Our customers still drive small screws into housings by hand and want to automate it. We need a table-mounted SCARA robot arm with a servo screwdriver fitted, to sell with our existing separate controller.

1. Volume is 1,500 a year. It is a middle-priced product.
2. Reach is 600 mm from the first axis to the vertical shaft. It must also work in to 160 mm, over an arc of 240°.
3. Payload is 6 kg, screwdriver included. The tool must stand 100 N of upward push.
4. Vertical travel is at least 180 mm. The robot stands on a plinth; screws seat from 30 mm above its mounting face to 120 mm below.
5. Speed is at least 6 m/s in plan at full reach, 1 m/s vertically and 1,500°/s in roll. The tool turns at least 80° each way.
6. Repeatability in plan is ±0.02 mm at the shaft.
7. It picks up ISO 7045 M3 screws up to 16 mm long, holds them on the move, reports that one is held and tightens to 0.8 N m.
8. Our plinths have four M8 threads on a 160 by 162 mm rectangle, with a 6 mm dowel hole midway along each 160 mm side. The base stays within 210 by 260 mm, connectors apart. Nothing rises above 800 mm.
9. Mass with screwdriver is 25 kg at most.
10. The controller has the emergency stop. Its four 220 V servo outputs up to 400 W, encoder and 24 V lines are all on one size 10B heavy-duty plug. The tool's 48 V and bus come on a 15-way D-sub, and air at 6 bar.
11. The load must not fall when power fails. Fingers must not reach moving drives.
12. Use is two shifts a day, indoors and dry. Any motor can be changed without separating the arms.
13. We machine, cut and fold sheet, weld, paint and assemble. Suppliers offer castings, forgings, extrusions, mouldings, gears, springs and standard drives.

The designer's answer:

**What six kilograms at 600 mm asks for**

I take about 9 kg for the outer arm with its drives. A tool mounted beside the shaft can put the payload's centre 100 mm further out. Stretched out, the inertia about the first axis is then 6 × 0.7² + 9 × 0.45² = 4.8 kg m². About the second it is 6 × 0.39² + 0.3 = 1.2 kg m². The lift carries the payload and a shaft of about 0.6 kg, so 65 N.

**Only the shaft goes up and down**

Raising the whole arm on a column would keep the nose simple. But the two arms weigh about 12 kg, so with payload the lift would carry 18 × 9.81 = 177 N instead of 65 N. I move only a shaft in the nose.

The links are 310 and 290 mm. With the elbow folded 153°, the shaft comes within 141 mm of the first axis. A 350 and 250 mm split with the same fold stops at 171 mm and misses the 160 mm target. The outer arm rides over the inner one with a 6 mm gap, so it can fold across it.

**Joints without play**

At 600 mm, 0.02 mm is 7 arcseconds. A planetary gearhead with 3 arcminutes of play would give 0.5 mm. Both arm joints therefore use strain-wave units with built-in crossed roller bearings.

| | Shoulder | Elbow |
|---|---|---|
| Motor | 400 W | 200 W |
| Unit | size 25, 80:1 | size 20, 50:1 |
| Speed at 5,000 rpm | 375°/s | 600°/s |
| Rated / peak torque | 63 / 137 N m | 24 / 56 N m |
| Time to full speed at peak, load alone | 6.5 ÷ (137/4.8) = 0.23 s | 10.5 ÷ (56/1.2) = 0.23 s |

Driving the elbow by belt from the base would take its motor and reducer, 1.8 kg, off the arm. That saves 1.8 × 0.31² = 0.17 kg m², or 4%, and adds a long elastic belt. The motor stays at the elbow.

**Twist in the inner arm**

With the elbow at 90°, payload and outer arm twist the inner arm with about 35 N m. A plain open channel, 5 mm thick, has a torsion constant near 8,500 mm⁴. Over 210 mm it would twist 32 mrad and drop the nose about 9 mm. A closed box of the same walls has about 1.7 million mm⁴ before its core holes. So the arm is cast round a sand core, and a small lid shuts the three holes.

**One shaft, two motions**

A separate screw beside a splined shaft needs a second column in the nose. A 20 mm hollow ball screw spline does both jobs with two rotary nuts. Turning the spline nut alone would also lift the shaft, so the controller must turn the nuts together for pure roll.

- **Lift:** a 100 W motor drives the screw nut 1.5:1 by belt. At 20 mm lead, 0.32 × 1.5 × 2π / 0.02 = 151 N, less losses: 130 N rated and 390 N peak. At 1,100 mm/s the motor runs at 4,950 rpm. Its brake, also 0.32 N m, holds the same 151 N.
- **Roll:** another 100 W motor works through an 8:1 gearhead and a 2:1 belt, giving 1,875°/s and 13 N m peak. The belt then pulls 13 / 0.032 = 406 N, but the gearhead bears 160 N. A second bearing, in a bridge under the pulley, takes about 250 N.

**Stops outside the working range**

Both arm joints meet buffers 2° past their ranges. The outer arm, its 2 kg screwdriver and the elbow motor's rotor carry about 39 J at full elbow speed. A steel boss on the inner arm meets a steel tyre round a urethane ring. I estimate 38 J in 6 mm, still to be tested. Bare urethane would meet the boss on only 3 mm of its height.

Slit collars end the shaft's travel, each against a urethane washer.

**The screwdriver stands beside the nose**

From suction mouth to lid, the driver is about 350 mm tall, and the raised shaft's tip is only 143 mm above the mounting face. Hung in line, it would not fit. An 8 mm plate carries it 105 mm to the side: 70.2 mm of arm rim, 2.8 mm of clearance and half of a 64 mm box.

A 50 W gearmotor turns a sprung bit inside a sprung suction tube. The ejector's switch reports a held screw. Fully pushed in, the springs need about 34 N at the bit and 23 N at the tube, inside the 100 N allowed.

**What 1,500 a year pays for**

- **Base, inner arm and outer frame:** gravity die castings in A356. Milling them from solid would turn most of each block into chips. Draft, machining stock and local bosses follow from the process.
- **Cover, cap and rim:** moulded ABS, with 3 mm walls on the cover. Folded sheet could not follow the round nose.
- **Round seats and flanges:** turned 6061, with related pilots cut in one chucking.
- **Flat plates and brackets:** laser-cut sheet. The tool's offset plate, its lid and the bearing bridge are milled 6061.
- **Elbow stop and spindle:** 42CrMo4. The nozzle, the tool hub and the shaft's collars are 303 stainless.

**Wires across two turning joints**

Hollow joints would need larger reducers and motors set beside them. Instead an 895 mm conduit arches from the base to a fitting on the elbow axis. The loom is about 15.7 mm across in a 23 mm bore and fills 47% of it, leaving room to twist. A cushioned clamp at each end takes the pull. Three clips hold the tool's cable and hose, two on the outer arm's flank and one on the tool.

**Building it and getting back in**

The shoulder reducer goes into the upturned inner arm, and the base is lowered onto it. The motor, adapter and wave generator then enter through the base's floor. The generator is 62.8 mm across and passes a 64 mm bore, so the motor comes out the same way with the arm in place. The elbow generator passes two reliefs in its flange. The cover threads down the upright conduit, and its cap over the shaft with the upper collar already on, before the conduit is fixed to the base, and the belt drives lie under that cover.

**Check against the brief**

1. Volume: suits these processes. Price: not costed, which must be done before release.
2. Reach: met, 600 mm out over 266°, and 141 mm in, where the 240° needs the elbow folded to either side in turn. The controller must keep the folded arm off the base and conduit where both joints near the same end, and the lowered tool off the base.
3. Payload: drives meet 6 kg in line with the arm, but miss it turned aside: at full speed, 6 × (6.5² × 0.31 + 17² × 0.29) × 0.1 = 58 N m then twists the shaft against the roll drive's 13 N m. That drive must be strengthened, or the buyer asked whether the arm may slow down there. In line at full speed, the 6 kg pull the shaft outward with 6 × (6.5² × 0.31 + 17² × 0.39) = 755 N; with the shaft fully down, 755 × 0.25 = 189 N m bends the plain tube to 316 MPa. The grooved shaft's strength and the nut's moment rating must be worked out against that, then tested. The 100 N push is within the lift's 130 N. At the offset bit, with the shaft fully down, it bends the shaft enough to move the bit about 0.4 mm.
4. Travel: met, 200 mm. The mouth reaches from 56 mm above the mounting face to 144 mm below. The heights are missed in one corner: below face level, with the elbow folded far to the cable's side, the tool's loop can touch the inner arm. Before release, the loop must be held higher, clear of the inner arm, and at the tool's end too: with the shaft fully down, the tool's clip hangs 46 mm below the arm's top.
5. Speed: met by the drives, 6.5 × 0.6 + 10.5 × 0.29 = 6.9 m/s, 1.1 m/s and 1,875°/s. Roll is ±90°, held only by the controller; the tool strikes the arm at about 95°.
6. Repeatability: to be tested. Each arcminute of roll play also moves the bit 0.03 mm.
7. Screws: the driver peaks at 1 N m, above the 0.8 N m asked; pick-up, holding on the move and the switch's signal are to be tested.
8. Fit: met, 182 by 229 mm over the base and its rear screws, within 210 by 260, with holes to the plinth's pattern. The conduit's crown is about 660 mm up, and by estimate 710 mm with the shoulder at its ends, of 800 mm.
9. Mass: met, about 22 of 25 kg.
10. Controller: met, with one size 10B socket, a D-sub and air unions.
11. Power loss: missed. The lift's brake exceeds the 65 N load, but roll has no brake. The load puts 65 × 0.02 / 2π = 0.21 N m on the shaft, which only friction holds, and that is untested. Before release, the roll motor needs a brake like the lift's. It is then 31 mm taller, under a roof with 3.5 mm to spare, so the cover must rise to take it, and the encoder's plug, then above the user panel, must be led down past it; whether the controller's brake output can feed both, 2 × 7 = 14 W, must be checked. Fingers: the drives are out of reach. An open cap would leave about 11.5 mm round the shaft, and the upper collar would drop through it and could shear a finger, so a closed tower on the cap covers both at every height. Under the nose, 3.5 mm remains round the turning nut. The lower collar can still pinch a finger against its washer there. A bellows from the shroud to the tool hub must close that gap before release; until then, hands must be kept away while the drives are on.
12. Service: met, but the robot is laid over for the shoulder motor unless the plinth is open below. Two-shift life is to be tested; paint and zinc suit a dry room.

The stops bear the drives' peak torque: at most 137 / 0.09 = 1,520 N, which bends an M10 screw to about 170 MPa of its 1,080. They are not proved for a full-speed crash with 6 kg; after one, stops and reducer need inspection and renewal. Before release, both buffers and the stops they meet must grow to take it: ½ × 4.8 × 6.5² = 101 J at the shoulder and ½ × 1.2 × 10.5² = 66 J at the elbow, plus the rotors. The inner arm clears the base by only 13 mm, so the shoulder's buffer must be sunk into the arm, and that may cost some spare range.

The changes still required before release are not in the model yet: it has the low tool loop, no bellows, the 13 N m roll drive without a brake under the lower cover, and the smaller buffers and stops, with the shoulder's buffer not sunk into the arm.

design.py (build123d, millimetres) builds the pieces and their assembly, and ends with product, the parts list, where each made piece names the folder of its shop programs. Its other words: bodies: what moves as one, the first standing still; joins: how the copies of a body hold; joints: a tree, each at 0 in the pose drawn; stops: copies that meet at the end of a range; couples: gears, screws, belts and cables; springs: their two ends; order: each copy with the way it comes from, and how far; show: about six seconds of the product at work; stands: false if it is held, hung or bolted down; mounted: what a wall, door or bench holds; yearly: how many are made in a year; spec: the ratings, loads, sizes and flows of such a product; drives: what moves each axis; tools: tool points with their payload; unit: two parts of one bought reducer or screw; harnesses: wires and cables with their ends, holds and runs, cut to length. Part 1 of 4:

FILE: design.py
"""Four-axis SCARA robot, 600 mm reach and 6 kg payload, carrying a servo screwdriver."""

from functools import cache
from math import asin, copysign, cos, degrees, hypot, pi, radians, sin, sqrt, tan
from typing import NamedTuple

from build123d import *


UP, DOWN, REAR, FRONT, FAR, NEAR = (0, 0, 1), (0, 0, -1), (1, 0, 0), (-1, 0, 0), (0, 1, 0), (0, -1, 0)
CUT = Mode.SUBTRACT
PITCH = {3: 0.5, 4: 0.7, 5: 0.8, 6: 1, 8: 1.25, 10: 1.5, 12: 1, 16: 1, 20: 1, 32: 1.5}
PLAY = 0.04  # off every spigot
STOCK = 1.5  # on the machined faces of castings
DRAFT = 1
LEAD_IN = 0.5  # on milled seats
EDGE_BREAK = 0.4  # where a hand meets the milled edge of a casting
SHEET, FOLD_R = 2, 2

# Axes
INNER_LINK, OUTER_LINK, TOOL_OFFSET = 310, 290, 105
SHOULDER_RANGE, ELBOW_RANGE, OVERTRAVEL = 133, 153, 2
ROLL_RANGE = 90  # the controller's limit with the screwdriver fitted, which meets the arm at 95; the bare shaft turns 360 each way
STROKE, LIFT_UP, LEAD = 200, 15, 20
SHOULDER_RATIO, ELBOW_RATIO, GEARHEAD_RATIO = 80, 50, 8

# Base: origin on the shoulder axis, on the table
BASE_R, BASE_REAR, BOX_H, BASE_WALL, BOX_ROOF = 72, 153, 160, 5.5, 7
TURRET_R, TURRET_H, SWEEP_Z = 67.5, 171, 128  # the body is swept off at 45 degrees through SWEEP_Z
ROOM_REAR, LEDGE_Z, LEDGE_T, LEDGE_BORE = 148, 155, 12, 91
FOOT_FRONT, FOOT_HALF, FOOT_T, FOOT_SEAT = -35, 91, 13, 12
FOOT_BOLT_LENGTH, FOOT_WASHER_T = 25, 1.6
FOOT_BOLTS = [(x, y) for x in (-22, 138) for y in (-81, 81)]
FOOT_DOWELS = [(58, -81), (58, 81)]
BASE_RIBS = [(x, y) for x in (42, 142) for y in (-61, 61)]
FLOOR_Z = 6  # top of the bottom plate
WINDOW_HALF, WINDOW_Z = 53, (24, 136)
REAR_SCREWS = [(y, z) for y in (-59, 59) for z in (26, 138)]
TOP_SCREWS = [(x, y) for x in (97, 142) for y in (-59, 59)]
CONDUIT_X, CONDUIT_BORE, CONDUIT_LENGTH, FITTING_H, FITTING_GRIP = 126, 23, 895, 46, 18
NUT_ROOM, NUT_ROOM_Z = 44, 154  # clears the corners of the M32 lock nut
LOOM_D, LOOM_CLAMP_Z, CLIP_WALL, CLIP_W, CLIP_TAB, CLIP_REACH = 16, -16.5, 2, 9, 1.6, 7  # DIN 3016 cushioned clamps
LOOM_TOE, LOOM_HALF, LOOM_GAP, LOOM_BRIDGE, LOOM_STUDS = -7, 38, 23, (-23, -10), [(0, -30), (0, 30)]
LOOM_WEB = LOOM_D / 2 + CLIP_WALL
MAIN_SOCKET = (-30, 72)  # y and z on the rear panel
MAIN_SCREWS = [(MAIN_SOCKET[0] + y, MAIN_SOCKET[1] + z) for y in (-16, 16) for z in (-41.5, 41.5)]  # heavy-duty size 10B
MODULE_W, MODULE_PITCH, MODULE_H = 30, 14.7, 14  # three pin modules in the main socket
REAR_DSUB, REAR_AIR, CELL_AT = (26, 48), [(8, 84), (26, 84), (44, 84)], (26, 120)
CELL_D, CELL_LENGTH, CELL_Z = 14.5, 25, 9.3  # half AA
CELL_EARS = [(-21, 0), (21, 0)]
DSUB_PITCH, DSUB_CUT, DSUB_BACK, JACK_H = 33.3, (28.8, 11.4), -12, 4  # IEC 60807-3 size A, mounted from behind
BATTERY_BOARD, BATTERY_BOARD_AT = (64, 70), (80, 0)
EARTH_X, EARTH_Y, EARTH_Z = 98, (0, -26), 119  # one earth wire to a screw, on lugs under the roof that face the rear window
TOOTHED_T, TERMINAL_T, EARTH_NUT_H = 0.5, 0.8, 3.2  # toothed washer, ring terminal and plain nut
BOARD_T, BOARD_EDGE, STANDOFF_H = 1.6, 4.5, 8
SHOULDER_STOP_R, STOP_HEAD = 90, 16  # heads of M10 screws
BUFFER_D, BUFFER_H, BUFFER_CUP, BUFFER_BOSS = 32, 11.5, 1.5, 22
DOWEL_D, DOWEL_SLIP, DOWEL_LENGTH, DOWEL_PROUD = 4, 4.05, 12, 5

# Inner arm: origin on the shoulder axis, on its underside
ARM_Z, ARM_H, ARM_R, ARM_END_R = 173, 53, 65.5, 48.5
ARM_WALL, ARM_SEAT, ARM_PAD_X, ARM_PAD_Z, ARM_BOSS_Z = 5, 32, -263, 37, 31
CORE_X, CORE_PITCH, CORE_D, CORE_PRINT = -228, 70, 40, 20  # three holes in the floor carry the sand core
MARK_W, MARK_H, SHOULDER_MARK, ELBOW_MARK = 3, 7, (4, -65.5), (-299, -48.5)  # zero marks
ARM_LID_SCREWS = [(CORE_X + k * CORE_PITCH, 0) for k in (-1.5, -0.5, 0.5, 1.5)]
ARM_DATUM = (-326, 14)  # with the shoulder seat, it locates the arm for machining the elbow seat
SEAT_DEPTH = 2  # of every pilot recess


class Reducer(NamedTuple):
    """A hat-type strain wave unit with its crossed roller bearing."""
    d: float
    height: float
    ring_h: float
    ring_pcd: float
    spline_d: float
    spline_holes: tuple
    gear_d: float
    screw: int
    ring_seal: float
    spline_seal: float


class Servo(NamedTuple):
    """An AC servo motor on a square flange."""
    side: float
    length: float
    encoder: float
    flange: float
    spigot: float
    pcd: float
    screw: int
    shaft: float
    shaft_length: float
    brake: float = 0


SIZE_25 = Reducer(110, 37, 27, 102, 85, (77, 16, 11.25), 62, 4, 90, 66)
SIZE_20 = Reducer(90, 31, 22, 84, 70, (62, 16, 11.25), 49, 3, 75, 53)
SERVO_400 = Servo(60, 82, 24, 8.5, 50, 70, 5, 14, 30)
SERVO_200 = SERVO_400._replace(length=60)
SERVO_100 = Servo(40, 56, 22, 5, 30, 46, 4, 8, 25)
SERVO_BRAKED = SERVO_100._replace(brake=31)
SOCKET_OUT, SEAL_CORD, SEAL_GROOVE = 8, 1.5, 1.2
FLANGE_D, FLANGE_RIM, FLANGE_SEAT, FLANGE_BOSS, FLANGE_PCD, FLANGE_GRIP = 118, 11, 13, 94, 104, 11
HUB_SEAT, HUB_END, KEY_Z, KEY_LENGTH = 4, 30.5, 18, 18  # wave generator and key, from the motor's face
ADAPTER_D, ADAPTER_T, ADAPTER_PCD, ADAPTER_SPIGOT, GENERATOR_WAY = 87, 10, 78, 7, 64  # the shoulder's wave generator is 62.8 on its major axis
ADAPTER_SEAL, ADAPTER_GROOVE, ADAPTER_GROOVE_Z = 61, 61.7, (13, 15)
ELBOW_WAY, ELBOW_WAY_W = 50.5, 48  # two reliefs in the motor's pilot pass the elbow's wave generator, which is 50 on its major axis

# Outer arm: origin on the elbow axis, on the frame's underside
FRAME_Z, FRAME_H, FRAME_R, FRAME_DRAFT = ARM_Z + ARM_H + 6, 42, 68, 2
NOSE = (-OUTER_LINK, 0)
FRAME_WALL, DECK_Z, NOSE_Z, POST_Z, ROLL_POST_Z = 5, 25, 10, 67, 41.5
GATE_X, GATE_W, GATE_H = -OUTER_LINK / 2, 22, 8  # the casting's gate on the far flank, milled flush
NOSE_POSTS = [(x, y) for x in (-14, 14) for y in (-44, 44)]  # about the shaft
ACCESSORY_HOLES = [(x, y) for x in (-238, -218) for y in (-52, 52)]
NUT_RING, NUT_FLANGE, NUT_FLANGE_T, NUT_PCD, NUT_END, NUT_END_PCD = 56, 72, 6, 64, 39, 31  # ball screw spline 2020
NUT_PLATE_D, NUT_PLATE_T, REGISTER_D = 104, 10, 82
SHROUD_D, SHROUD_H, SHROUD_PCD = 63, 42, 77
SHAFT_D, SHAFT_BORE, SHAFT_LENGTH, SHAFT_TIP, FLAT_Z = 20, 14, 418, -104, 15
COLLAR_D, COLLAR_H, COLLAR_Z, COLLAR_SCREW_X, COLLAR_SEAT, SLIT = 38, 10, (-72, 300), 14.5, 4.5, 1.5
BUMPER_T, CIRCLIP_GROOVE, CIRCLIP_T = 3, 19, 1.2  # DIN 471 on a 20 mm shaft
SPLINE_NUT_H, SCREW_NUT_H = 63, 48
RIM_R, RIM_T, RIM_SKIRT, RIM_PLAY = 70.2, 2.5, 2, 0.6
COVER_Z, ROOF_Z, COVER_WALL, COVER_HALF, COVER_EDGE = FRAME_H + RIM_T, 186, 3, 66, 10
COVER_FRONT, COVER_BROW, COVER_KNEE, COVER_WAIST, COVER_REAR, COVER_REAR_HALF = -314, -288, 95, -42, 53, 38
NOSE_R, NOSE_DECK, CAP_Z, CAP_H, CAP_SLOPE, CAP_WALL, CAP_HOLE = 60, 202, 222, 17, 16, 2.5, 43.5
CAP_SCREWS, CAP_BOSS_Z = [(0, -36), (0, 36)], 227.5
TOWER_BORE, TOWER_ROOM = 48, SHAFT_TIP + SHAFT_LENGTH + LIFT_UP + 6 - CAP_Z  # on the cap, round the raised shaft and its upper collar
NOSE_DECK_T = 2  # thinner than the wall, to lessen sink on the nose
COVER_FILLET, BOSS_FILLET = COVER_WALL / 2, 1.2  # in the moulding's inside corners
PANEL_FRONT, PANEL_R, PANEL_HALF, HATCH_FRONT, HATCH_R = 144, 38, 51, 127, 35  # the panel lies under a hatch in the roof
PANEL_SCREWS = [(x, y) for x in (-120, -16) for y in (-30, 30)]
COVER_SCREWS = [(x, y) for x in (-135, -47) for y in (-45, 45)]
USER_DSUB, USER_AIR, LAMP_AT, BUTTON_AT = (-104, 0), [(x, 14) for x in (-43, -64, -85)], (-41, -11), (-85, -13)
BRACKET_X, BRACKET_Y, BRACKET_TOP, BRACKET_FOOT, BRACKET_LEG, BRACKET_T, BEND_R = -68, 38, 120, 40, 19, 2.5, 2.5
BRACKET_WINDOW, TIE_BRIDGE = (92, 132), 6
BRACKET_SCREWS = [(BRACKET_X + x, y) for x in (-11, 11) for y in (-50, 50)]
ARM_BOARD, ARM_BOARD_AT, ARM_BOARD_Z = (50, 44), (-88, -14), 33
ARM_EARTHS, PANEL_EARTH = [(-100, 56), (-100, -56)], (-63, -5)

# Elbow stop: a steel boss on the inner arm meets a steel tyre under the frame, which squeezes a urethane ring over its whole height
STOP_D, STOP_H, STOP_PROUD, STOP_SEAT = 20, 13, 5.3, 6.5
TYRE_D, TYRE_LIP, TYRE_TRAVEL, TYRE_FLOAT = 55, 1, 6.5, 0.3
CUSHION_D, CUSHION_H, CUSHION_Z, CUSHION_GRIP = 45, 14, 1.5, 0.4  # about 38 J in 6 mm
PIN_FLANGE, PIN_SUNK, PIN_SEAT, PIN_BOSS_Z, POCKET_ROOF = 26, 4, 8.5, 29, 7
TYRE_H = CUSHION_Z + CUSHION_H + TYRE_LIP
POCKET_D, POCKET_Z = TYRE_D + 2 * TYRE_TRAVEL, TYRE_H + TYRE_FLOAT - STOP_PROUD
ELBOW_STOP_R = round((TYRE_D + STOP_D) / 4 / cos(radians(ELBOW_RANGE + OVERTRAVEL) / 2), 1)
ELBOW_STOP, TYRE_AT = (ELBOW_STOP_R - INNER_LINK, 0), (-ELBOW_STOP_R, 0)

# Belt drives, AT5 profile
BELT_PITCH, BELT_BACK, BELT_TOOTH, UNDER_PITCH = 5, 1.5, 1.2, 1.22
GAP_WIDTH, GAP_DEPTH, FLANK, TIP_STOCK = 3.7, 1.2, 25, 0.25  # takes an ISO 17396 AT5 belt
MOTOR_TEETH, SCREW_TEETH, SPLINE_TEETH = 20, 30, 40
LIFT_BELT, LIFT_BELT_W, LIFT_BELT_Z, LIFT_Y = 390, 15, 48, 24
ROLL_BELT, ROLL_BELT_W, ROLL_BELT_Z, ROLL_Y = 375, 15, 21, -29
GUIDE_D, GUIDE_BORE, GUIDE_T = 36, 24, 1
LIFT_EAR, ROLL_EAR, EAR_HALF, TENSION, EYE = 44, 32, 7, 6, 11  # a spring balance in each plate's eye sets the tension
LIFT_DECK, LIFT_BRACKET_D, LIFT_CLOCK = 4, 58, -25
ROLL_PLATE_T, ROLL_CLOCK, GEARHEAD_LENGTH, GEARHEAD_SPIGOT, GEARHEAD_PCD = 4, 20, 56, 26, 34
PULLEY_KEY, PULLEY_KEY_Z, KEY_PROUD, PULLEY_SCREW_Z = (3, 14), 15, 1.2, 9  # DIN 6885
GEARHEAD_SHAFT, SUN_SCREW_Z = 10, -41
# A 6903 bearing under the roll pulley takes 250 of the belt's 400 N, and leaves the gearhead 150 of the 160 that it is rated for
PULLEY_BEARING, PULLEY_BEARING_Z, PULLEY_JOURNAL = (17, 30, 7), -10.5, 17.01  # 17 m5 and 30 H7
BRIDGE_D, BRIDGE_W, BRIDGE_H, BRIDGE_GAP, BRIDGE_PCD = 59, 38, 33, 41, 50
BRIDGE_FLOOR, BRIDGE_LIP, BRIDGE_BORE = 9, 1.5, 27

# Screwdriver: origin on the bit's axis, on top of the offset plate
HUB_D, HUB_H, HUB_FLANGE, HUB_FLANGE_T, HUB_FLOOR, HUB_PCD, HUB_SPIGOT = 42, 42, 76, 8, 10, 60, 30
HUB_CLOCK, HUB_CUT_Z, HUB_CLAMP, HUB_SAW, HUB_SAW_AT = 30, 19.5, (15, 6, 31.5), 32, (25, 25)  # slit clamp on the far side
PLATE_T, PLATE_END_R = 8, 41
BOX_LENGTH, BOX_WIDTH, BOX_TALL, BOX_R, BOX_SHEET, LID_H, LID_ROOF = 64, 63, 254, 8, 2, 21, 5
COLUMN_T, BOX_SCREW_Z = 8, (20, 104, 242)
COLUMN_X = (BOX_LENGTH - COLUMN_T) / 2
CLIP_BORE, ARM_CLIP, GUIDE_CLIP, TOOL_CLIP = 13, (-134, 162, 0), (-202, 98, -20), (-8, 247, 0)  # x, z and how far each is turned
HANGER_Y, HANGER_W, HANGER_DROP, HANGER_EDGE = 66, 32, 34, 8  # the cable bracket, under the far cover screws
HANGER_ARM, HANGER_ARM_W = [(-127, 160), (-197, 102)], 30
TOOL_SOCKET, TOOL_AIR, SILENCER_AT = (-15, 15), (8, 2), (8, -17)
EJECTOR_H, EJECTOR_SCREWS = 32, [(TOOL_AIR[0], y) for y in (14, 21)]
HOUSING_D, HOUSING_H, HOUSING_PCD, BEARING_Z, SEAT_H, SEAT_FLOOR = 46, 52, 38, 16, 26, 6
PORT_Z, PORT_ANGLE, SPINDLE_Z, SOCKET_Z, SPINDLE_TOP, SPINDLE_SCREW_Z = 5.5, 225, 3, 22, 72, 65
JOURNAL_D, COUPLING_D, THRUST_Z, CROSS_PIN_D, CROSS_PIN_Z = 12.01, 14.98, 41, 3, 56  # 12 m5 for 6001 bearings, 15 for a 51102
HOUSING_SPIGOT, LIP_SEAL, LIP_SEAL_Z = 26, (10, 18, 4), 10.5  # DIN 3760
SPRING_SEAT_H = 5
SPRING_SEAT_Z = CROSS_PIN_Z - CROSS_PIN_D / 2 - SPRING_SEAT_H
BIT_HEX, BIT_TOP, BIT_LENGTH, BIT_SHANK = 6.35, 16, 90, 25  # ISO 1173 E 6.3
SOCKET_HEX = 6.42  # ISO 1173 F 6.3
KEEPER_D, KEEPER_Z = 6, BIT_TOP - BIT_SHANK - 1  # a step in the chamber that the bit's hexagon cannot pass
PLUNGER_HEAD, BIT_TRAVEL, DRIVER_SHAFT, DRIVER_LENGTH = 26, 4.5, 20, 112
CHAMBER_D, CHAMBER_Z, SLEEVE_D, SLEEVE_Z, TUBE_D, TUBE_TIP, VALVE_Z = 29, -32, 23, -58, 12, -77, -42
PISTON_D, PISTON_Z, PISTON_H, TUBE_TRAVEL, CHAMBER_FLOOR = 14, -55, 7, 7, -20
NOZZLE_THREAD, RELIEF_D, GLAND_D = 20, 18.6, 21  # an O-ring lies in each thread's relief
MOUTH_D, MOUTH_DEPTH, MOUTH_LEAD, THROAT_D = 5.8, 2, 0.5, 4.9  # guides an ISO 7045 M3 head and seals on its dome


def polar(r, angle, centre=(0, 0)):
    return centre[0] + r * cos(radians(angle)), centre[1] + r * sin(radians(angle))


def circle_of(pcd, count, start=0, centre=(0, 0)):
    return [polar(pcd / 2, start + 360 * k / count, centre) for k in range(count)]


def on(z, spots, centre=(0, 0)):
    return [(x + centre[0], y + centre[1], z) for x, y in spots]


def board_holes(size, centre=(0, 0)):
    return [(centre[0] + i * (size[0] / 2 - BOARD_EDGE), centre[1] + j * (size[1] / 2 - BOARD_EDGE)) for i in (-1, 1) for j in (-1, 1)]


def pulley_d(teeth):
    return round(teeth * BELT_PITCH / pi - UNDER_PITCH, 2)


def toothed(teeth):
    """The section of AT5 pulley bar, with stock on its tips."""
    r, slope = pulley_d(teeth) / 2, tan(radians(FLANK))
    tip, root = ((r + rise, degrees(asin((GAP_WIDTH / 2 + rise * slope) / (r + rise)))) for rise in (TIP_STOCK, -GAP_DEPTH))
    return [polar(radius, 360 * k / teeth + side * half) for k in range(teeth) for side, (radius, half) in ((-1, tip), (-1, root), (1, root), (1, tip))]


def belt_span(length, teeth):
    """Centre distance between a motor pulley and a pulley of so many teeth."""
    straight, step = length - BELT_PITCH * (teeth + MOTOR_TEETH) / 2, BELT_PITCH * (teeth - MOTOR_TEETH) / pi
    return (straight + sqrt(straight ** 2 - 2 * step ** 2)) / 4


def stop_spots(r, limit):
    """The two screws whose heads meet a joint's buffer just past its range."""
    return [polar(r, 180 + k * (limit + OVERTRAVEL + 2 * degrees(asin((BUFFER_D + STOP_HEAD) / 4 / r)))) for k in (-1, 1)]


def clip_eye(bore):
    return bore / 2 + CLIP_REACH


LIFT_SPAN, ROLL_SPAN = belt_span(LIFT_BELT, SCREW_TEETH), belt_span(ROLL_BELT, SPLINE_TEETH)
LIFT_ANGLE, ROLL_ANGLE = degrees(asin(LIFT_Y / LIFT_SPAN)), degrees(asin(ROLL_Y / ROLL_SPAN))
LIFT_AT, ROLL_AT = polar(LIFT_SPAN, LIFT_ANGLE, NOSE), polar(ROLL_SPAN, ROLL_ANGLE, NOSE)
LIFT_POSTS = [polar(k * LIFT_EAR, LIFT_ANGLE, LIFT_AT) for k in (-1, 1)]
ROLL_POSTS = [polar(k * ROLL_EAR, ROLL_ANGLE, ROLL_AT) for k in (-1, 1)]
LIFT_SCREWS = [polar(k * EAR_HALF, LIFT_ANGLE + 90, post) for post in LIFT_POSTS for k in (-1, 1)]
ROLL_SCREWS = [polar(k * EAR_HALF, ROLL_ANGLE + 90, post) for post in ROLL_POSTS for k in (-1, 1)]
SHOULDER_STOPS = stop_spots(SHOULDER_STOP_R, SHOULDER_RANGE)
ADAPTER_SCREWS, BRIDGE_SCREWS = circle_of(ADAPTER_PCD, 4, 22.5), circle_of(BRIDGE_PCD, 2, 90)
FLANGE_SCREWS, FLANGE_DOWEL, HUB_DOWEL = circle_of(FLANGE_PCD, 6, 15), polar(FLANGE_PCD / 2, 45), (0, HUB_PCD / 2)
HANGER_SCREWS = [(x, y) for x, y in COVER_SCREWS if y > 0]
*HANGER_STUDS, BOX_STUD = (polar(clip_eye(CLIP_BORE), -turn, (x, z)) for x, z, turn in (ARM_CLIP, GUIDE_CLIP, TOOL_CLIP))


class Holes(NamedTuple):
    """Like holes: their mouths, the way into the metal, size, depth, kind and counterbore."""
    spots: list
    way: tuple
    d: float
    depth: float
    kind: str = "clear"  # clear, reamed, faced (flat-bottomed), tapped (through) or blind (tapped)
    head: float = 0
    sunk: float = 0


BASE_HOLES = {
    "foot bolts": Holes(on(0, FOOT_BOLTS), UP, 9, FOOT_T),
    "washer seats": Holes(on(FOOT_SEAT + 3, FOOT_BOLTS), DOWN, 17, 3, "faced"),  # for ISO 7089 M8
    "foot dowels": Holes(on(0, FOOT_DOWELS), UP, 6, FOOT_T, "reamed"),
    "bottom plate": Holes(on(FLOOR_Z, BASE_RIBS), UP, 4, 10, "blind"),
    "motor flange": Holes(on(LEDGE_Z, FLANGE_SCREWS), DOWN, 5.5, LEDGE_T),
    "screw seats": Holes(on(LEDGE_Z - FLANGE_GRIP - 2, FLANGE_SCREWS), UP, 11, 2, "faced"),
    "flange dowel": Holes(on(LEDGE_Z, [FLANGE_DOWEL]), DOWN, DOWEL_D, LEDGE_T, "reamed"),
    "stops": Holes(on(BOX_H, SHOULDER_STOPS), DOWN, 10, BOX_ROOF + 14, "tapped"),
    "top plate": Holes(on(BOX_H, TOP_SCREWS), DOWN, 4, 10, "blind"),
    "rear panel": Holes([(BASE_REAR, y, z) for y, z in REAR_SCREWS], FRONT, 4, 10, "blind"),
    "earth seat": Holes([(EARTH_X + 2, y, EARTH_Z) for y in EARTH_Y], FRONT, 20, 2, "faced"),
    "earth": Holes([(EARTH_X, y, EARTH_Z) for y in EARTH_Y], FRONT, 4, 12, "tapped"),
}
ARM_HOLES = {
    "shoulder reducer": Holes(on(ARM_SEAT, circle_of(SIZE_25.ring_pcd, 12)), UP, 4, 9.5, "blind"),
    "buffer": Holes([(-SHOULDER_STOP_R, 0, 0)], UP, 10, BUFFER_BOSS, "tapped"),
    "lid": Holes(on(0, ARM_LID_SCREWS), UP, 4, 2 * ARM_WALL, "tapped"),
    "elbow reducer": Holes(on(ARM_H - SEAT_DEPTH, circle_of(SIZE_20.ring_pcd, 12, 0, (-INNER_LINK, 0))), DOWN, 3, 9.5, "blind"),
    "elbow stop": Holes(on(ARM_H, [ELBOW_STOP]), DOWN, 6, ARM_H - ARM_BOSS_Z, "tapped"),
    "datum": Holes(on(0, [ARM_DATUM]), UP, 6, ARM_WALL, "reamed"),
}
FRAME_HOLES = {
    "shroud": Holes(on(0, circle_of(SHROUD_PCD, 3, 0, NOSE)), UP, 3, NOSE_Z, "tapped"),
    "buffer": Holes(on(POCKET_Z, [TYRE_AT]), UP, 8, PIN_BOSS_Z - POCKET_Z, "tapped"),
    "accessories": Holes(on(0, ACCESSORY_HOLES), UP, 4, 8, "blind"),
    "motor flange": Holes(on(DECK_Z, circle_of(FLANGE_PCD, 6, -15)), DOWN, 5, 10, "tapped"),
    "spline nut": Holes(on(0, circle_of(NUT_PCD, 6, 30, NOSE)), UP, 4, NOSE_Z, "tapped"),
    "nut plate": Holes(on(POST_Z, NOSE_POSTS, NOSE), DOWN, 4, 12, "blind"),
    "lift bracket": Holes(on(POST_Z, LIFT_SCREWS), DOWN, 4, 12, "blind"),
    "roll plate": Holes(on(ROLL_POST_Z, ROLL_SCREWS), DOWN, 4, 10, "blind"),
    "panel brackets": Holes(on(DECK_Z, BRACKET_SCREWS), DOWN, 4, 10, "blind"),
    "earth": Holes(on(DECK_Z, ARM_EARTHS), DOWN, 4, 10, "blind"),
    "board": Holes(on(ARM_BOARD_Z, board_holes(ARM_BOARD, ARM_BOARD_AT)), DOWN, 3, 7.5, "blind"),
}


def spline_holes(unit):
    return Holes(on(0, circle_of(*unit.spline_holes)), UP, unit.screw + 0.4, FLANGE_SEAT, "clear", 1.5 * (unit.screw + 1), unit.screw + 1)


SHOULDER_FLANGE_HOLES = {
    "adapter": Holes(on(0, ADAPTER_SCREWS), UP, 4, 9.2, "blind"),
    "circular spline": spline_holes(SIZE_25),
    "rim": Holes(on(FLANGE_RIM, FLANGE_SCREWS), DOWN, 5, FLANGE_RIM, "tapped"),
    "ways for the ring screws": Holes(on(FLANGE_RIM, circle_of(SIZE_25.ring_pcd, 12)), DOWN, 7.5, FLANGE_RIM),
    "dowel": Holes(on(FLANGE_RIM, [FLANGE_DOWEL]), DOWN, DOWEL_SLIP, FLANGE_RIM, "reamed"),
}
ADAPTER_HOLES = {
    "motor": Holes(on(0, circle_of(SERVO_400.pcd, 4, 45)), UP, 5, ADAPTER_T, "tapped"),
    "flange": Holes(on(0, ADAPTER_SCREWS), UP, 4.5, ADAPTER_T),
}
ELBOW_FLANGE_HOLES = {
    "motor": Holes(on(0, circle_of(SERVO_200.pcd, 4, 45)), UP, 5, 9, "blind"),
    "circular spline": spline_holes(SIZE_20),
    "rim": Holes(on(FLANGE_RIM, FLANGE_SCREWS), DOWN, 5.5, FLANGE_RIM),
}
NUT_PLATE_HOLES = {
    "posts": Holes(on(NUT_PLATE_T, NOSE_POSTS), DOWN, 4.5, NUT_PLATE_T),
    "screw nut": Holes(on(NUT_PLATE_T - SEAT_DEPTH, circle_of(NUT_PCD, 6, 30)), DOWN, 4, NUT_PLATE_T, "tapped"),
}
LIFT_BRACKET_HOLES = {"motor": Holes(on(LIFT_DECK, circle_of(SERVO_100.pcd, 2, LIFT_CLOCK - 45)), DOWN, 4, LIFT_DECK, "tapped")}
ROLL_PLATE_HOLES = {
    "gearhead": Holes(on(ROLL_PLATE_T, circle_of(GEARHEAD_PCD, 4, ROLL_CLOCK + 45)), DOWN, 4.3, ROLL_PLATE_T),
    "bridge": Holes(on(ROLL_PLATE_T, BRIDGE_SCREWS), DOWN, 4, ROLL_PLATE_T, "tapped"),
}
BRIDGE_HOLES = {"roll plate": Holes(on(BRIDGE_H, BRIDGE_SCREWS), DOWN, 4.5, BRIDGE_H)}
SPLINE_PULLEY_HOLES = {"nut": Holes(on(ROLL_BELT_W + 2, circle_of(NUT_END_PCD, 6)), DOWN, 3.4, ROLL_BELT_W + 2, "clear", 6, 11)}
SCREW_PULLEY_HOLES = {"nut": Holes(on(LIFT_BELT_W, circle_of(NUT_END_PCD, 6)), DOWN, 3.4, LIFT_BELT_W, "clear", 6, 9)}
LIFT_PULLEY_HOLES = {"set screw": Holes([(pulley_d(MOTOR_TEETH) / 2, 0, PULLEY_SCREW_Z)], FRONT, 4, 12.5, "tapped")}
ROLL_PULLEY_HOLES = {"set screw": Holes([(pulley_d(MOTOR_TEETH) / 2, 0, PULLEY_SCREW_Z)], FRONT, 4, 11.5, "tapped")}
SHROUD_HOLES = {"frame": Holes(on(0, circle_of(SHROUD_PCD, 3)), DOWN, 3.4, 2.5)}
COLLAR_HOLES = {
    "thread": Holes([(COLLAR_SCREW_X, COLLAR_SEAT, COLLAR_H / 2)], NEAR, 4, 19.5, "tapped"),
    "head": Holes([(COLLAR_SCREW_X, COLLAR_D / 2, COLLAR_H / 2)], NEAR, 4.5, COLLAR_D / 2, "clear", 8, COLLAR_D / 2 - COLLAR_SEAT),
}
HUB_HOLES = {
    "plate": Holes(on(HUB_FLANGE_T, circle_of(HUB_PCD, 4, 45 - HUB_CLOCK)), DOWN, 6.6, HUB_FLANGE_T),
    "dowel": Holes(on(HUB_FLANGE_T, [polar(HUB_PCD / 2, 90 - HUB_CLOCK)]), DOWN, DOWEL_SLIP, HUB_FLANGE_T, "reamed"),
    "flat": Holes([(-HUB_D / 2, 0, HUB_FLOOR + FLAT_Z)], REAR, 6, 12, "tapped"),
    "thread": Holes([HUB_CLAMP], NEAR, 6, 24, "tapped"),
    "head": Holes([(HUB_CLAMP[0], HUB_D / 2, HUB_CLAMP[2])], NEAR, 6.6, HUB_D / 2, "clear", 11, HUB_D / 2 - HUB_CLAMP[1]),
}
COLUMN_FEET, COLUMN_HEADS = [(COLUMN_X, y) for y in (-20, 20)], [(COLUMN_X - 0.5, y) for y in (-14, 14)]
OFFSET_PLATE_HOLES = {
    "hub": Holes(on(-PLATE_T, circle_of(HUB_PCD, 4, 45, (TOOL_OFFSET, 0))), UP, 6, PLATE_T, "tapped"),
    "housing": Holes(on(-PLATE_T, circle_of(HOUSING_PCD, 4)), UP, 4.5, PLATE_T, "clear", 8, 4),
    "column": Holes(on(-PLATE_T, COLUMN_FEET), UP, 4.5, PLATE_T, "clear", 8, 4),
    "dowel": Holes(on(0, [HUB_DOWEL], (TOOL_OFFSET, 0)), DOWN, DOWEL_D, PLATE_T, "reamed"),
    "accessory": Holes([(BOX_LENGTH / 2 + 4, -BOX_WIDTH / 2, -PLATE_T / 2)], FAR, 4, 8, "blind"),
}
COLUMN_HOLES = {
    "plate": Holes(on(0, COLUMN_FEET), UP, 4, 10, "blind"),
    "lid": Holes(on(BOX_TALL, COLUMN_HEADS), DOWN, 3, 9, "blind"),
    "near side": Holes([(COLUMN_X, BOX_SHEET - BOX_WIDTH / 2, z) for z in BOX_SCREW_Z], FAR, 3, 8, "blind"),
    "far side": Holes([(COLUMN_X, BOX_WIDTH / 2 - BOX_SHEET, z) for z in BOX_SCREW_Z], NEAR, 3, 8, "blind"),
}
TOOL_LID_HOLES = {
    "column": Holes(on(LID_H, COLUMN_HEADS), DOWN, 3.4, LID_H, "clear", 6, 3.5),
    "socket": Holes(on(LID_H, [TOOL_SOCKET]), DOWN, 16, LID_ROOF, "tapped"),
    "air ports": Holes(on(LID_H, [TOOL_AIR, SILENCER_AT]), DOWN, 15.5, LID_ROOF),
    "ejector": Holes(on(LID_H, EJECTOR_SCREWS), DOWN, 3.4, LID_ROOF, "clear", 6, 2),
}
HOUSING_HOLES = {
    "plate": Holes(on(0, circle_of(HOUSING_PCD, 4)), UP, 4, 10, "blind"),
    "seat": Holes(on(HOUSING_H, circle_of(HOUSING_PCD, 4, 45)), DOWN, 3, 8, "blind"),
    "vacuum port": Holes(on(PORT_Z, [polar(HOUSING_D / 2, PORT_ANGLE)]), (*polar(-1, PORT_ANGLE), 0), 5, 17, "tapped", 10, 1),
}
SEAT_HOLES = {
    "housing": Holes(on(SEAT_H, circle_of(HOUSING_PCD, 4, 45)), DOWN, 3.4, SEAT_H, "clear", 6, SEAT_H - SEAT_FLOOR),
    "motor": Holes(on(SEAT_H, circle_of(HOUSING_PCD, 4)), DOWN, 3, 6.5, "blind"),
    "access": Holes([(HOUSING_D / 2, 0, SPINDLE_SCREW_Z - HOUSING_H)], FRONT, 5, 13),
}
SPINDLE_HOLES = {
    "set screw": Holes([(COUPLING_D / 2, 0, SPINDLE_SCREW_Z)], FRONT, 3, 4, "tapped"),
    "cross pin": Holes([(0, COUPLING_D / 2, CROSS_PIN_Z)], NEAR, CROSS_PIN_D, COUPLING_D),
}
SLEEVE_HOLES = {"valve": Holes([(SLEEVE_D / 2, 0, VALVE_Z)], FRONT, 5, 5.2, "tapped", 8, 0.8)}


def stepped(z, *steps, edge=0.4, bore=False):
    """A turned outline as (diameter, z) points: from z through steps of (diameter, end), with a lead-in on each outer corner but a groove's."""
    way, points = -1 if bore else 1, []
    grooves = [n for n in range(1, len(steps) - 1) if way * steps[n][0] < min(way * steps[n - 1][0], way * steps[n + 1][0])]
    for k, (d, end) in enumerate(steps):
        before, after = (edge if not 0 <= n < len(steps) else min(edge * (n not in grooves), max(way * (d - steps[n][0]) / 2, 0)) for n in (k - 1, k + 1))
        points += [(d - 2 * way * before, z), (d, z + before), (d, end - after), (d - 2 * way * after, end)]
        z = end
    return list(dict.fromkeys((round(d, 3), round(z, 3)) for d, z in points))


def motor_bore(depth, *steps):
    """The pilot for a 60 mm motor, with its O-ring's recess."""
    return stepped(0, (SERVO_400.spigot + 4, SEAL_GROOVE), (SERVO_400.spigot, depth), *steps, edge=0.3, bore=True)


def pulley_outside(belt, staked=True):
    """A motor pulley between its two guide rings; a ring punch spreads each end over its ring."""
    seat, top, face = GUIDE_BORE - 0.2, belt + 1, GUIDE_T + 0.5
    spread = [(seat, GUIDE_T), (seat + 1.2, GUIDE_T), (seat + 1.2, face), (seat - 0.6, face), (seat - 1.9, GUIDE_T), (seat - 3.2, face)]
    lip = spread if staked else [(seat, face)]
    end = [(pulley_d(MOTOR_TEETH), 0), (seat, 0), *lip]
    return [(d, -1 - z) for d, z in end[::-1]] + [(d, top + z) for d, z in end]


def motor_pulley_profile(belt, bore, staked=True, journal=()):
    outside = [*journal, *pulley_outside(belt, staked)]
    return outside, [(bore, outside[0][1]), (bore, outside[-1][1])]


def nozzle_socket(z):
    """From z upward: a lead-in, the O-ring's gland and the nozzle thread."""
    return [(GLAND_D + 0.6, z), (GLAND_D, z + 0.4), (GLAND_D, z + 2), (NOZZLE_THREAD, z + 2), (NOZZLE_THREAD, z + 9), (NOZZLE_THREAD - 1, z + 9)]


def spindle_profile(grinding=0):
    return (stepped(SPINDLE_Z, (LIP_SEAL[0], BEARING_Z - 1), (JOURNAL_D + grinding, BEARING_Z + 16), (16, BEARING_Z + 19), (21, THRUST_Z), (COUPLING_D, SPINDLE_TOP), edge=0.3),
            [(6.2, SPINDLE_Z), (6.2, SOCKET_Z), (8, SOCKET_Z), (8, SPINDLE_TOP)])


# Turned pieces: the outside and the bore
FLANGE_TOP, ADAPTER_TOP, PIN_TOP = FLANGE_SEAT + SEAT_DEPTH, ADAPTER_T + ADAPTER_SPIGOT, STOP_PROUD + POCKET_Z + PIN_SUNK
FLANGE_OUTSIDE = stepped(0, (FLANGE_D - 0.16, FLANGE_RIM), (FLANGE_BOSS - PLAY, FLANGE_TOP))
SHOULDER_FLANGE = FLANGE_OUTSIDE, [(GENERATOR_WAY + 1.2, 0), *stepped(1.2, (GENERATOR_WAY, FLANGE_SEAT), (SIZE_25.spline_d, FLANGE_TOP), edge=0.3, bore=True)[1:]]
ELBOW_FLANGE = FLANGE_OUTSIDE, motor_bore(FLANGE_SEAT, (SIZE_20.spline_d, FLANGE_TOP))
MOTOR_ADAPTER = (stepped(0, (ADAPTER_D, ADAPTER_T), (GENERATOR_WAY - PLAY, ADAPTER_GROOVE_Z[0]), (ADAPTER_GROOVE, ADAPTER_GROOVE_Z[1]), (GENERATOR_WAY - PLAY, ADAPTER_TOP)),
                 motor_bore(ADAPTER_TOP))
STOP_BOSS = stepped(0, (STOP_D - PLAY, STOP_H), edge=0.3), stepped(0, (6.6, STOP_SEAT), (10.5, STOP_H), edge=0, bore=True)
BUFFER_PIN = (stepped(0, (PIN_FLANGE, CUSHION_Z), (STOP_D + CUSHION_GRIP, CUSHION_Z + CUSHION_H), (STOP_D - PLAY, PIN_TOP)),
              stepped(0, (13.5, PIN_SEAT), (9, PIN_TOP), edge=0, bore=True))
BUFFER_TYRE = stepped(0, (TYRE_D, TYRE_H), edge=0.3), stepped(0, (CUSHION_D - CUSHION_GRIP, TYRE_H - TYRE_LIP), (CUSHION_D - 5, TYRE_H), edge=0.3, bore=True)
ROLL_JOURNAL = stepped(PULLEY_BEARING_Z, (PULLEY_JOURNAL, PULLEY_BEARING_Z + PULLEY_BEARING[2]), (19.5, -2.5), (GUIDE_BORE, 0), edge=0.3)[:6]
NUT_PLATE = stepped(-SEAT_DEPTH, (REGISTER_D - PLAY, 0), (NUT_PLATE_D, NUT_PLATE_T)), stepped(-SEAT_DEPTH, (48, NUT_PLATE_T - SEAT_DEPTH), (NUT_FLANGE, NUT_PLATE_T), bore=True)
SPLINE_PULLEY = stepped(-SEAT_DEPTH, (pulley_d(SPLINE_TEETH), ROLL_BELT_W + 2)), stepped(-SEAT_DEPTH, (NUT_END, 0), (22, ROLL_BELT_W + 2), bore=True)
SCREW_PULLEY = stepped(-SEAT_DEPTH, (pulley_d(SCREW_TEETH), LIFT_BELT_W)), stepped(-SEAT_DEPTH, (NUT_END, 0), (22, LIFT_BELT_W), bore=True)
SHROUD = ([(SHROUD_D - 6, -SHROUD_H), (SHROUD_D - 3, 1.5 - SHROUD_H), (SHROUD_D, -2.5), *stepped(-2.5, (84, 0), (NUT_RING - 0.1, SEAT_DEPTH))],
          stepped(-SHROUD_H, (42, 3 - SHROUD_H), (52, SEAT_DEPTH), bore=True))
COLLAR = stepped(0, (COLLAR_D, COLLAR_H), edge=0.8), stepped(0, (SHAFT_D, COLLAR_H), bore=True)
TOOL_HUB = (stepped(-3, (HUB_SPIGOT - PLAY, 0), (HUB_FLANGE, HUB_FLANGE_T), (HUB_D, HUB_H), edge=1),
            stepped(-3, (SHAFT_BORE, HUB_FLOOR), (SHAFT_D, HUB_H), bore=True))  # takes a 20 h7 shaft end
SPINDLE_HOUSING = (stepped(-PLATE_T, (HOUSING_SPIGOT - PLAY, 0), (HOUSING_D, HOUSING_H)),  # it centres both the spindle and the nozzle
                   [*nozzle_socket(-PLATE_T), (NOZZLE_THREAD - 1, 2.5),
                    *stepped(2.5, (14, LIP_SEAL_Z), (LIP_SEAL[1], BEARING_Z - 1), (24, BEARING_Z), (27.98, BEARING_Z + 17), (30, HOUSING_H), bore=True)])  # 28 N7 for two 6001 bearings
SPRING_SEAT = stepped(0, (7.92, SPRING_SEAT_H), edge=0.3), ()
MOTOR_SEAT = stepped(-SEAT_DEPTH, (30 - PLAY, 0), (HOUSING_D, SEAT_H)), stepped(-SEAT_DEPTH, (18, 2), (22, SEAT_H), bore=True)
PLUNGER = (stepped(BIT_TOP + BIT_TRAVEL - SPRING_SEAT_Z, (4.5, BIT_TOP - PLUNGER_HEAD), (7.8, BIT_TOP - SOCKET_Z), (6, 0), edge=0.2),
           [(0, -3.8), (4.1, -3.8), (4.1, 0)])  # origin on the bit's end, z toward its tip
VACUUM_CHAMBER = (stepped(CHAMBER_Z, (CHAMBER_D, -PLATE_T), (RELIEF_D, 2 - PLATE_T), (NOZZLE_THREAD, -0.5), edge=0.7),
                  [*nozzle_socket(CHAMBER_Z), (NOZZLE_THREAD - 1, CHAMBER_FLOOR), (KEEPER_D, CHAMBER_FLOOR), (KEEPER_D, KEEPER_Z), (8.2, KEEPER_Z), (8.2, -0.5)])
NOZZLE_SLEEVE = (stepped(SLEEVE_Z, (SLEEVE_D, CHAMBER_Z), (RELIEF_D, CHAMBER_Z + 2), (NOZZLE_THREAD, CHAMBER_Z + 7), edge=0.6),
                 stepped(SLEEVE_Z, (TUBE_D, PISTON_Z), (PISTON_D, CHAMBER_Z + 7), edge=0.3, bore=True))
SUCTION_TUBE = (stepped(TUBE_TIP, (TUBE_D - 0.08, PISTON_Z), (PISTON_D - 0.07, PISTON_Z + PISTON_H), (10.6, CHAMBER_FLOOR - TUBE_TRAVEL), edge=0.2),
                [(MOUTH_D + 2 * MOUTH_LEAD, TUBE_TIP),
                 *stepped(TUBE_TIP + MOUTH_LEAD, (MOUTH_D, TUBE_TIP + MOUTH_DEPTH), (THROAT_D, TUBE_TIP + 4), (7, CHAMBER_FLOOR - TUBE_TRAVEL), edge=0, bore=True)])
BIT_SPRING = {"wire": 1, "outer": 7.4, "active_coils": 11, "free_length": 29, "fitted_length": SPRING_SEAT_Z - PLUNGER_HEAD}
# 15 N of preload keeps the tube out against the 12 N with which 0.8 bar of vacuum draws its piston in
TUBE_SPRING = {"wire": 1.2, "outer": 13.4, "active_coils": 10, "free_length": 41, "fitted_length": CHAMBER_FLOOR - PISTON_Z - PISTON_H}


# Features, each added to the part that is being built

def level(z):
    return Plane.XY.offset(z)


def edges_at(part, *heights):
    return [e for e in part.edges() if e.bounding_box().size.Z < 0.01 and any(abs(e.center().Z - z) < 0.01 for z in heights)]


def end_face(part, way):
    return part.faces().sort_by(Axis((0, 0, 0), way))[-1]


def turned(outside, bore=(), mode=Mode.ADD):
    bore = list(bore) or [(0, outside[-1][1])]
    closing = [(0, outside[0][1])] if bore[0][0] == 0 else []
    with BuildSketch(Plane.XZ) as section:
        Polygon(*[(d / 2, z) for d, z in [*outside, *bore[::-1], *closing]], align=None)
    revolve(section.sketch, Axis.Z, mode=mode)


def prism(outline, z0, z1, mode=Mode.ADD, plane=Plane.XY):
    extrude(plane.offset(z0) * outline, z1 - z0, dir=plane.z_dir, mode=mode)


def drafted(outline, z0, z1, draft=DRAFT, mode=Mode.ADD, edge=0):
    """The outline at z0, narrowing toward z1, where its edge may be rounded."""
    with BuildPart() as shape:
        extrude(outline, abs(z1 - z0), taper=draft)
        if edge:
            fillet(shape.edges().group_by(Axis.Z)[-1], edge)
    add(Pos(0, 0, z0) * (shape.part if z1 > z0 else shape.part.mirror(Plane.XY)), mode=mode)


def rod(d, z0, z1, spots=((0, 0),), mode=Mode.ADD, plane=Plane.XY):
    prism(discs(d, spots), z0, z1, mode, plane)


def seat(d, z0, z1, spot=(0, 0)):
    """A bore with a lead-in at z1."""
    rod(d, min(z0, z1), max(z0, z1), [spot], CUT)
    with Locations(Plane((*spot, z1), REAR, UP if z1 > z0 else DOWN)):
        Cone(d / 2, d / 2 + LEAD_IN, LEAD_IN, align=(Align.CENTER, Align.CENTER, Align.MAX), mode=CUT)


def drill(table):
    for holes in table.values():
        cuts = [(holes.d, holes.depth)] + [(holes.head, holes.sunk)] * bool(holes.head)
        if holes.kind == "blind":
            cuts.append((holes.d - PITCH[holes.d], holes.depth + 2.5 * PITCH[holes.d]))
        with Locations(*[Plane(spot, z_dir=holes.way) for spot in holes.spots]):
            for d, depth in cuts:
                Cylinder(d / 2, depth, align=(Align.CENTER, Align.CENTER, Align.MIN), mode=CUT)


def discs(d, spots=((0, 0),)):
    with BuildSketch() as outline:
        with Locations(*spots):
            Circle(d / 2)
    return outline.sketch


def oblong(x0, x1, y0, y1, r=0):
    with BuildSketch() as outline:
        with Locations(((x0 + x1) / 2, (y0 + y1) / 2)):
            Rectangle(x1 - x0, y1 - y0)
        if r:
            fillet(outline.vertices(), r)
    return outline.sketch


def square(side, r=0):
    return oblong(-side / 2, side / 2, -side / 2, side / 2, r)


def slots(span, width, spots, angle=0):
    with BuildSketch() as outline:
        with Locations(*spots):
            SlotCenterToCenter(span, width, rotation=angle)
    return outline.sketch


def hexagon(across):
    with BuildSketch() as outline:
        RegularPolygon(across / 2, 6, major_radius=False)
    return outline.sketch


def link(r0, r1, length):
    """Round ends at the origin and at -length, joined by their tangents."""
    lean = 90 + degrees(asin((r0 - r1) / length))
    a, b, c, d = polar(r0, lean), polar(r1, lean, (-length, 0)), polar(r1, -lean, (-length, 0)), polar(r0, -lean)
    with BuildSketch() as outline:
        with BuildLine():
            Line(a, b)
            ThreePointArc(b, (-length - r1, 0), c)
            Line(c, d)
            ThreePointArc(d, (r0, 0), a)
        make_face()
    return outline.sketch


def round_front(r, rear, corner):
    with BuildSketch() as outline:
        with BuildLine():
            Polyline((0, -r), (rear, -r), (rear, r), (0, r))
            ThreePointArc((0, r), (-r, 0), (0, -r))
        make_face()
        fillet(outline.vertices().group_by(Axis.X)[-1], corner)
    return outline.sketch


def folded(toe, web, drop):
    """The section of a sheet angle: its foot lies under y = 0 from x = toe on, and its leg hangs from there behind x = web."""
    with BuildSketch() as section:
        Polygon((toe, 0), (toe, -SHEET), (web, -SHEET), (web, -drop), (web + SHEET, -drop), (web + SHEET, 0), align=None)
        for corner, r in (((web + SHEET, 0), FOLD_R + SHEET), ((web, -SHEET), FOLD_R)):
            fillet(section.vertices().sort_by_distance((*corner, 0))[0], r)
    return section.sketch


def dsub_cutout():
    return oblong(-DSUB_CUT[0] / 2, DSUB_CUT[0] / 2, -DSUB_CUT[1] / 2, DSUB_CUT[1] / 2, 3)


def plate(outline, thickness, *openings, holes=None):
    with BuildPart() as part:
        with BuildSketch():
            add(outline)
            for opening in openings:
                add(opening, mode=CUT)
        extrude(amount=thickness)
        drill(holes or {})
    return part.part


# Base

@cache
def base_skin():
    with BuildPart() as part:
        drafted(round_front(BASE_R, BASE_REAR + 4, 10), -STOCK, BOX_H)
        split(bisect_by=Plane((0, 0, SWEEP_Z), z_dir=(-1, 0, 1)), keep=Keep.BOTTOM)
        fillet(part.edges().filter_by(Axis.Y).group_by(Axis.Z)[-1].sort_by(Axis.X)[0], 20)
        fillet([e for e in part.edges() if e.bounding_box().min.Z > 20 and not (e.geom_type == GeomType.LINE and abs(e.center().Y) < 1 and e.center().X < BASE_R)], 3)
        drafted(discs(2 * TURRET_R), -STOCK, TURRET_H, edge=1.5)
        drafted(oblong(FOOT_FRONT, BASE_REAR + 2, -FOOT_HALF, FOOT_HALF, 11), -STOCK, FOOT_T, 3, edge=2)
        fillet([e for e in edges_at(part, FOOT_T) if abs(e.center().Y) < BASE_R + 1 and e.length > 20], 1.5)
        drafted(discs(FLANGE_D - 2 * STOCK), TURRET_H, LEDGE_Z + STOCK, 2, CUT)
    return part.part

@cache
def base_room():
    """Open below, with ribs for the screws of the three plates"""
    roof = BOX_H - BOX_ROOF
    with BuildPart() as part:
        drafted(round_front(BASE_R - BASE_WALL, ROOM_REAR, 9), -STOCK, roof)
        split(bisect_by=Plane((0, 0, SWEEP_Z - 10), z_dir=(-1, 0, 1)), keep=Keep.BOTTOM)
        drafted(discs(2 * (TURRET_R - BASE_WALL)), -STOCK, LEDGE_Z - LEDGE_T, edge=3)
        drafted(discs(FLANGE_D + 4), roof, LEDGE_Z - LEDGE_T, 2, CUT)
        for x, y in BASE_RIBS:
            drafted(Pos(x, 1.1 * y) * oblong(-8.5, 8.5 if x < BASE_R else 22, -14, 14, 8), roof, FLOOR_Z - STOCK, mode=CUT)
        drafted(slots(22, 22, [(x, 1.25 * y) for x, y in SHOULDER_STOPS], 90), roof, roof - 14, 2, CUT)
        for y in EARTH_Y:
            drafted(oblong(EARTH_X - 12, EARTH_X + 2, y - 6.5, y + 6.5, 2), roof, EARTH_Z - 7, mode=CUT)
        drafted(discs(LEDGE_BORE), LEDGE_Z - LEDGE_T, LEDGE_Z + STOCK, 2)
        drafted(oblong(102, CONDUIT_X + 19, -40, 40, 8), roof, BOX_H, 2)
    return part.part


@cache
def base_window():
    with BuildPart() as part:
        extrude(Plane.YZ.offset(ROOM_REAR - 8) * oblong(-WINDOW_HALF, WINDOW_HALF, *WINDOW_Z, 8), 90, taper=-2)
    return part.part


@cache
def base_casting():
    with BuildPart() as part:
        add(base_skin())
        add(base_room(), mode=CUT)
        add(base_window(), mode=CUT)
    return part.part


def floor_outline(gap=0):
    return round_front(BASE_R - BASE_WALL + 1 - gap, ROOM_REAR + 1 - gap, 9 - gap)


@cache
def base_faced():
    with BuildPart() as part:
        add(base_casting())
        split(bisect_by=Plane.XY)
        split(bisect_by=Plane.YZ.offset(BASE_REAR), keep=Keep.BOTTOM)
        prism(floor_outline(), 0, FLOOR_Z, CUT)
    return part.part


def make_base():
    with BuildPart() as part:
        add(base_faced())
        chamfer(end_face(part, DOWN).edges(), EDGE_BREAK)
        chamfer(end_face(part, REAR).inner_wires().edges(), EDGE_BREAK)
        seat(FLANGE_D, LEDGE_Z, TURRET_H)
        rod(NUT_ROOM, NUT_ROOM_Z, BOX_H, [(CONDUIT_X, 0)], CUT)
        drill(BASE_HOLES)
    return part.part


def make_bottom_plate():
    return plate(floor_outline(0.5), SHEET, discs(4.5, BASE_RIBS), discs(4.2, board_holes(BATTERY_BOARD, BATTERY_BOARD_AT)))


def make_top_plate():
    return plate(oblong(90, BASE_REAR - 3, -65, 65, 6), SHEET, discs(4.5, TOP_SCREWS), discs(32.4, [(CONDUIT_X, 0)]), Pos(CONDUIT_X, 0) * discs(4, LOOM_STUDS))


def make_loom_bracket():
    """Bridges a conduit's lock nut and carries the clamp that takes the loom's twist and pull; origin under the panel"""
    with BuildPart() as part:
        prism(folded(LOOM_TOE, LOOM_WEB, -LOOM_BRIDGE[0]), -LOOM_HALF, LOOM_HALF, plane=Plane.XZ)
        prism(square(2 * LOOM_GAP), LOOM_BRIDGE[1], 0, CUT)
        rod(4.5, -SHEET, 0, LOOM_STUDS, CUT)
        rod(4, LOOM_WEB, LOOM_WEB + SHEET, [(clip_eye(LOOM_D), LOOM_CLAMP_Z)], CUT, Plane.YZ)
    return part.part


REAR_PANEL_HOLES = {"D-sub": Holes(on(SHEET, circle_of(DSUB_PITCH, 2, 0, REAR_DSUB)), DOWN, 3.2, SHEET)}
USER_PANEL_HOLES = {"D-sub": Holes(on(SHEET, circle_of(DSUB_PITCH, 2, 90, USER_DSUB)), DOWN, 3.2, SHEET)}


def make_rear_panel():
    """Drawn flat: x runs across the base and y upward"""
    return plate(oblong(-65, 65, 16, 148, 4), SHEET, discs(4.5, REAR_SCREWS), discs(5.4, MAIN_SCREWS), discs(12.3, REAR_AIR), Pos(*CELL_AT) * discs(3.4, CELL_EARS),
                 Pos(*MAIN_SOCKET) * oblong(-17.5, 17.5, -33, 33, 2), Pos(*REAR_DSUB) * dsub_cutout(), holes=REAR_PANEL_HOLES)


def machined(profile, holes=None):
    with BuildPart() as part:
        turned(*profile)
        drill(holes or {})
    return part.part


def make_shoulder_flange():
    return machined(SHOULDER_FLANGE, SHOULDER_FLANGE_HOLES)


def make_motor_adapter():
    """Comes out of the base with the shoulder motor and its wave generator, and leaves reducer and arm in place"""
    return machined(MOTOR_ADAPTER, ADAPTER_HOLES)


def elbow_way():
    return slots(ELBOW_WAY - ELBOW_WAY_W, ELBOW_WAY_W, [(0, 0)])


def make_elbow_flange():
    with BuildPart() as part:
        turned(*ELBOW_FLANGE)
        prism(elbow_way(), SEAL_GROOVE, FLANGE_SEAT, CUT)
        drill(ELBOW_FLANGE_HOLES)
    return part.part


def make_generator_washer():
    return plate(discs(22), SHEET, discs(4.5))


# Inner arm

@cache
def arm_skin():
    with BuildPart() as part:
        drafted(link(ARM_R, ARM_END_R, INNER_LINK), -STOCK, ARM_H, edge=1.5)
        drafted(discs(68, [(-INNER_LINK, 0)]), ARM_H, ARM_H - 9, 3, CUT, 3)
        drafted(discs(MARK_W, [SHOULDER_MARK]), -STOCK, MARK_H, 2)
        drafted(discs(MARK_W, [ELBOW_MARK]), ARM_H, ARM_H - MARK_H, 2, CUT)
    return part.part


def arm_bay():
    with BuildSketch() as outline:
        add(link(ARM_R - ARM_WALL, ARM_END_R - ARM_WALL, INNER_LINK))
        Circle(ARM_R - 1, mode=CUT)
        fillet(outline.vertices().group_by(Axis.X)[-1], 7)
    return outline.sketch


@cache
def arm_core():
    """The sand core, with its prints, that makes the arm a closed box against twisting"""
    roof = ARM_H - ARM_WALL
    with BuildPart() as part:
        drafted(arm_bay(), ARM_WALL, roof)
        fillet(edges_at(part, ARM_WALL, roof), 3)
        drafted(oblong(-INNER_LINK - 60, ARM_PAD_X, -70, 70, 8), ARM_H, ARM_PAD_Z, 2, CUT, 3)
        drafted(discs(STOP_D + 14, [ELBOW_STOP]), ARM_H, ARM_BOSS_Z, 2, CUT, 3)
        drafted(discs(24, [(-SHOULDER_STOP_R, 0)]), 0, BUFFER_BOSS, 2, CUT, 3)
        drafted(discs(12, ARM_LID_SCREWS), 0, 2 * ARM_WALL, 2, CUT)
        drafted(discs(CORE_D, [(CORE_X + k * CORE_PITCH, 0) for k in (-1, 0, 1)]), ARM_WALL, -CORE_PRINT, 3)
    return part.part


@cache
def arm_room():
    """The reducer's well, open below"""
    with BuildPart() as part:
        drafted(discs(SIZE_25.d + 7), -STOCK, ARM_SEAT - SEAT_DEPTH, 1.5, edge=2)
        drafted(discs(86), ARM_SEAT - SEAT_DEPTH, ARM_H - ARM_WALL - 2, 3, edge=5)
    return part.part


@cache
def arm_casting():
    with BuildPart() as part:
        add(arm_skin())
        add(arm_room(), mode=CUT)
        add(arm_core(), mode=CUT)
    return part.part


@cache
def arm_faced():
    with BuildPart() as part:
        add(arm_casting())
        split(bisect_by=Plane.XY)
    return part.part


def make_inner_arm():
    with BuildPart() as part:
        add(arm_faced())
        chamfer([e for e in end_face(part, DOWN).outer_wire().edges() if e.geom_type == GeomType.LINE or e.radius > MARK_W], EDGE_BREAK)
        rod(SIZE_25.d, 0, ARM_SEAT, mode=CUT)
        seat(SIZE_20.d, ARM_H - SEAT_DEPTH, ARM_H, (-INNER_LINK, 0))
        seat(STOP_D, ARM_H + STOP_PROUD - STOP_H, ARM_H, ELBOW_STOP)
        drill(ARM_HOLES)
    return part.part


def make_arm_lid():  # shuts the core holes
    return plate(slots(2 * CORE_PITCH + CORE_D, CORE_D + 12, [(CORE_X, 0)]), SHEET, discs(4.5, ARM_LID_SCREWS))


def make_stop_boss():
    """Sunk in the arm, so that the casting takes the blow and the screw only keeps it in."""
    return machined(STOP_BOSS)


# Outer arm

@cache
def frame_skin():
    with BuildPart() as part:
        drafted(link(FRAME_R, FRAME_R, OUTER_LINK), FRAME_H, 0, FRAME_DRAFT, edge=3)
        drafted(discs(120), 0, DECK_Z - 10, FRAME_DRAFT, CUT, 3)
        drafted(discs(POCKET_D - 2 * STOCK, [TYRE_AT]), 0, POCKET_Z - STOCK, FRAME_DRAFT, CUT)
        drafted(discs(FLANGE_BOSS - 2 * STOCK), DECK_Z - 10, DECK_Z + STOCK, FRAME_DRAFT, CUT)
        drafted(discs(NUT_RING - 2 * STOCK, [NOSE]), 0, NOSE_Z + STOCK, FRAME_DRAFT, CUT)
    return part.part
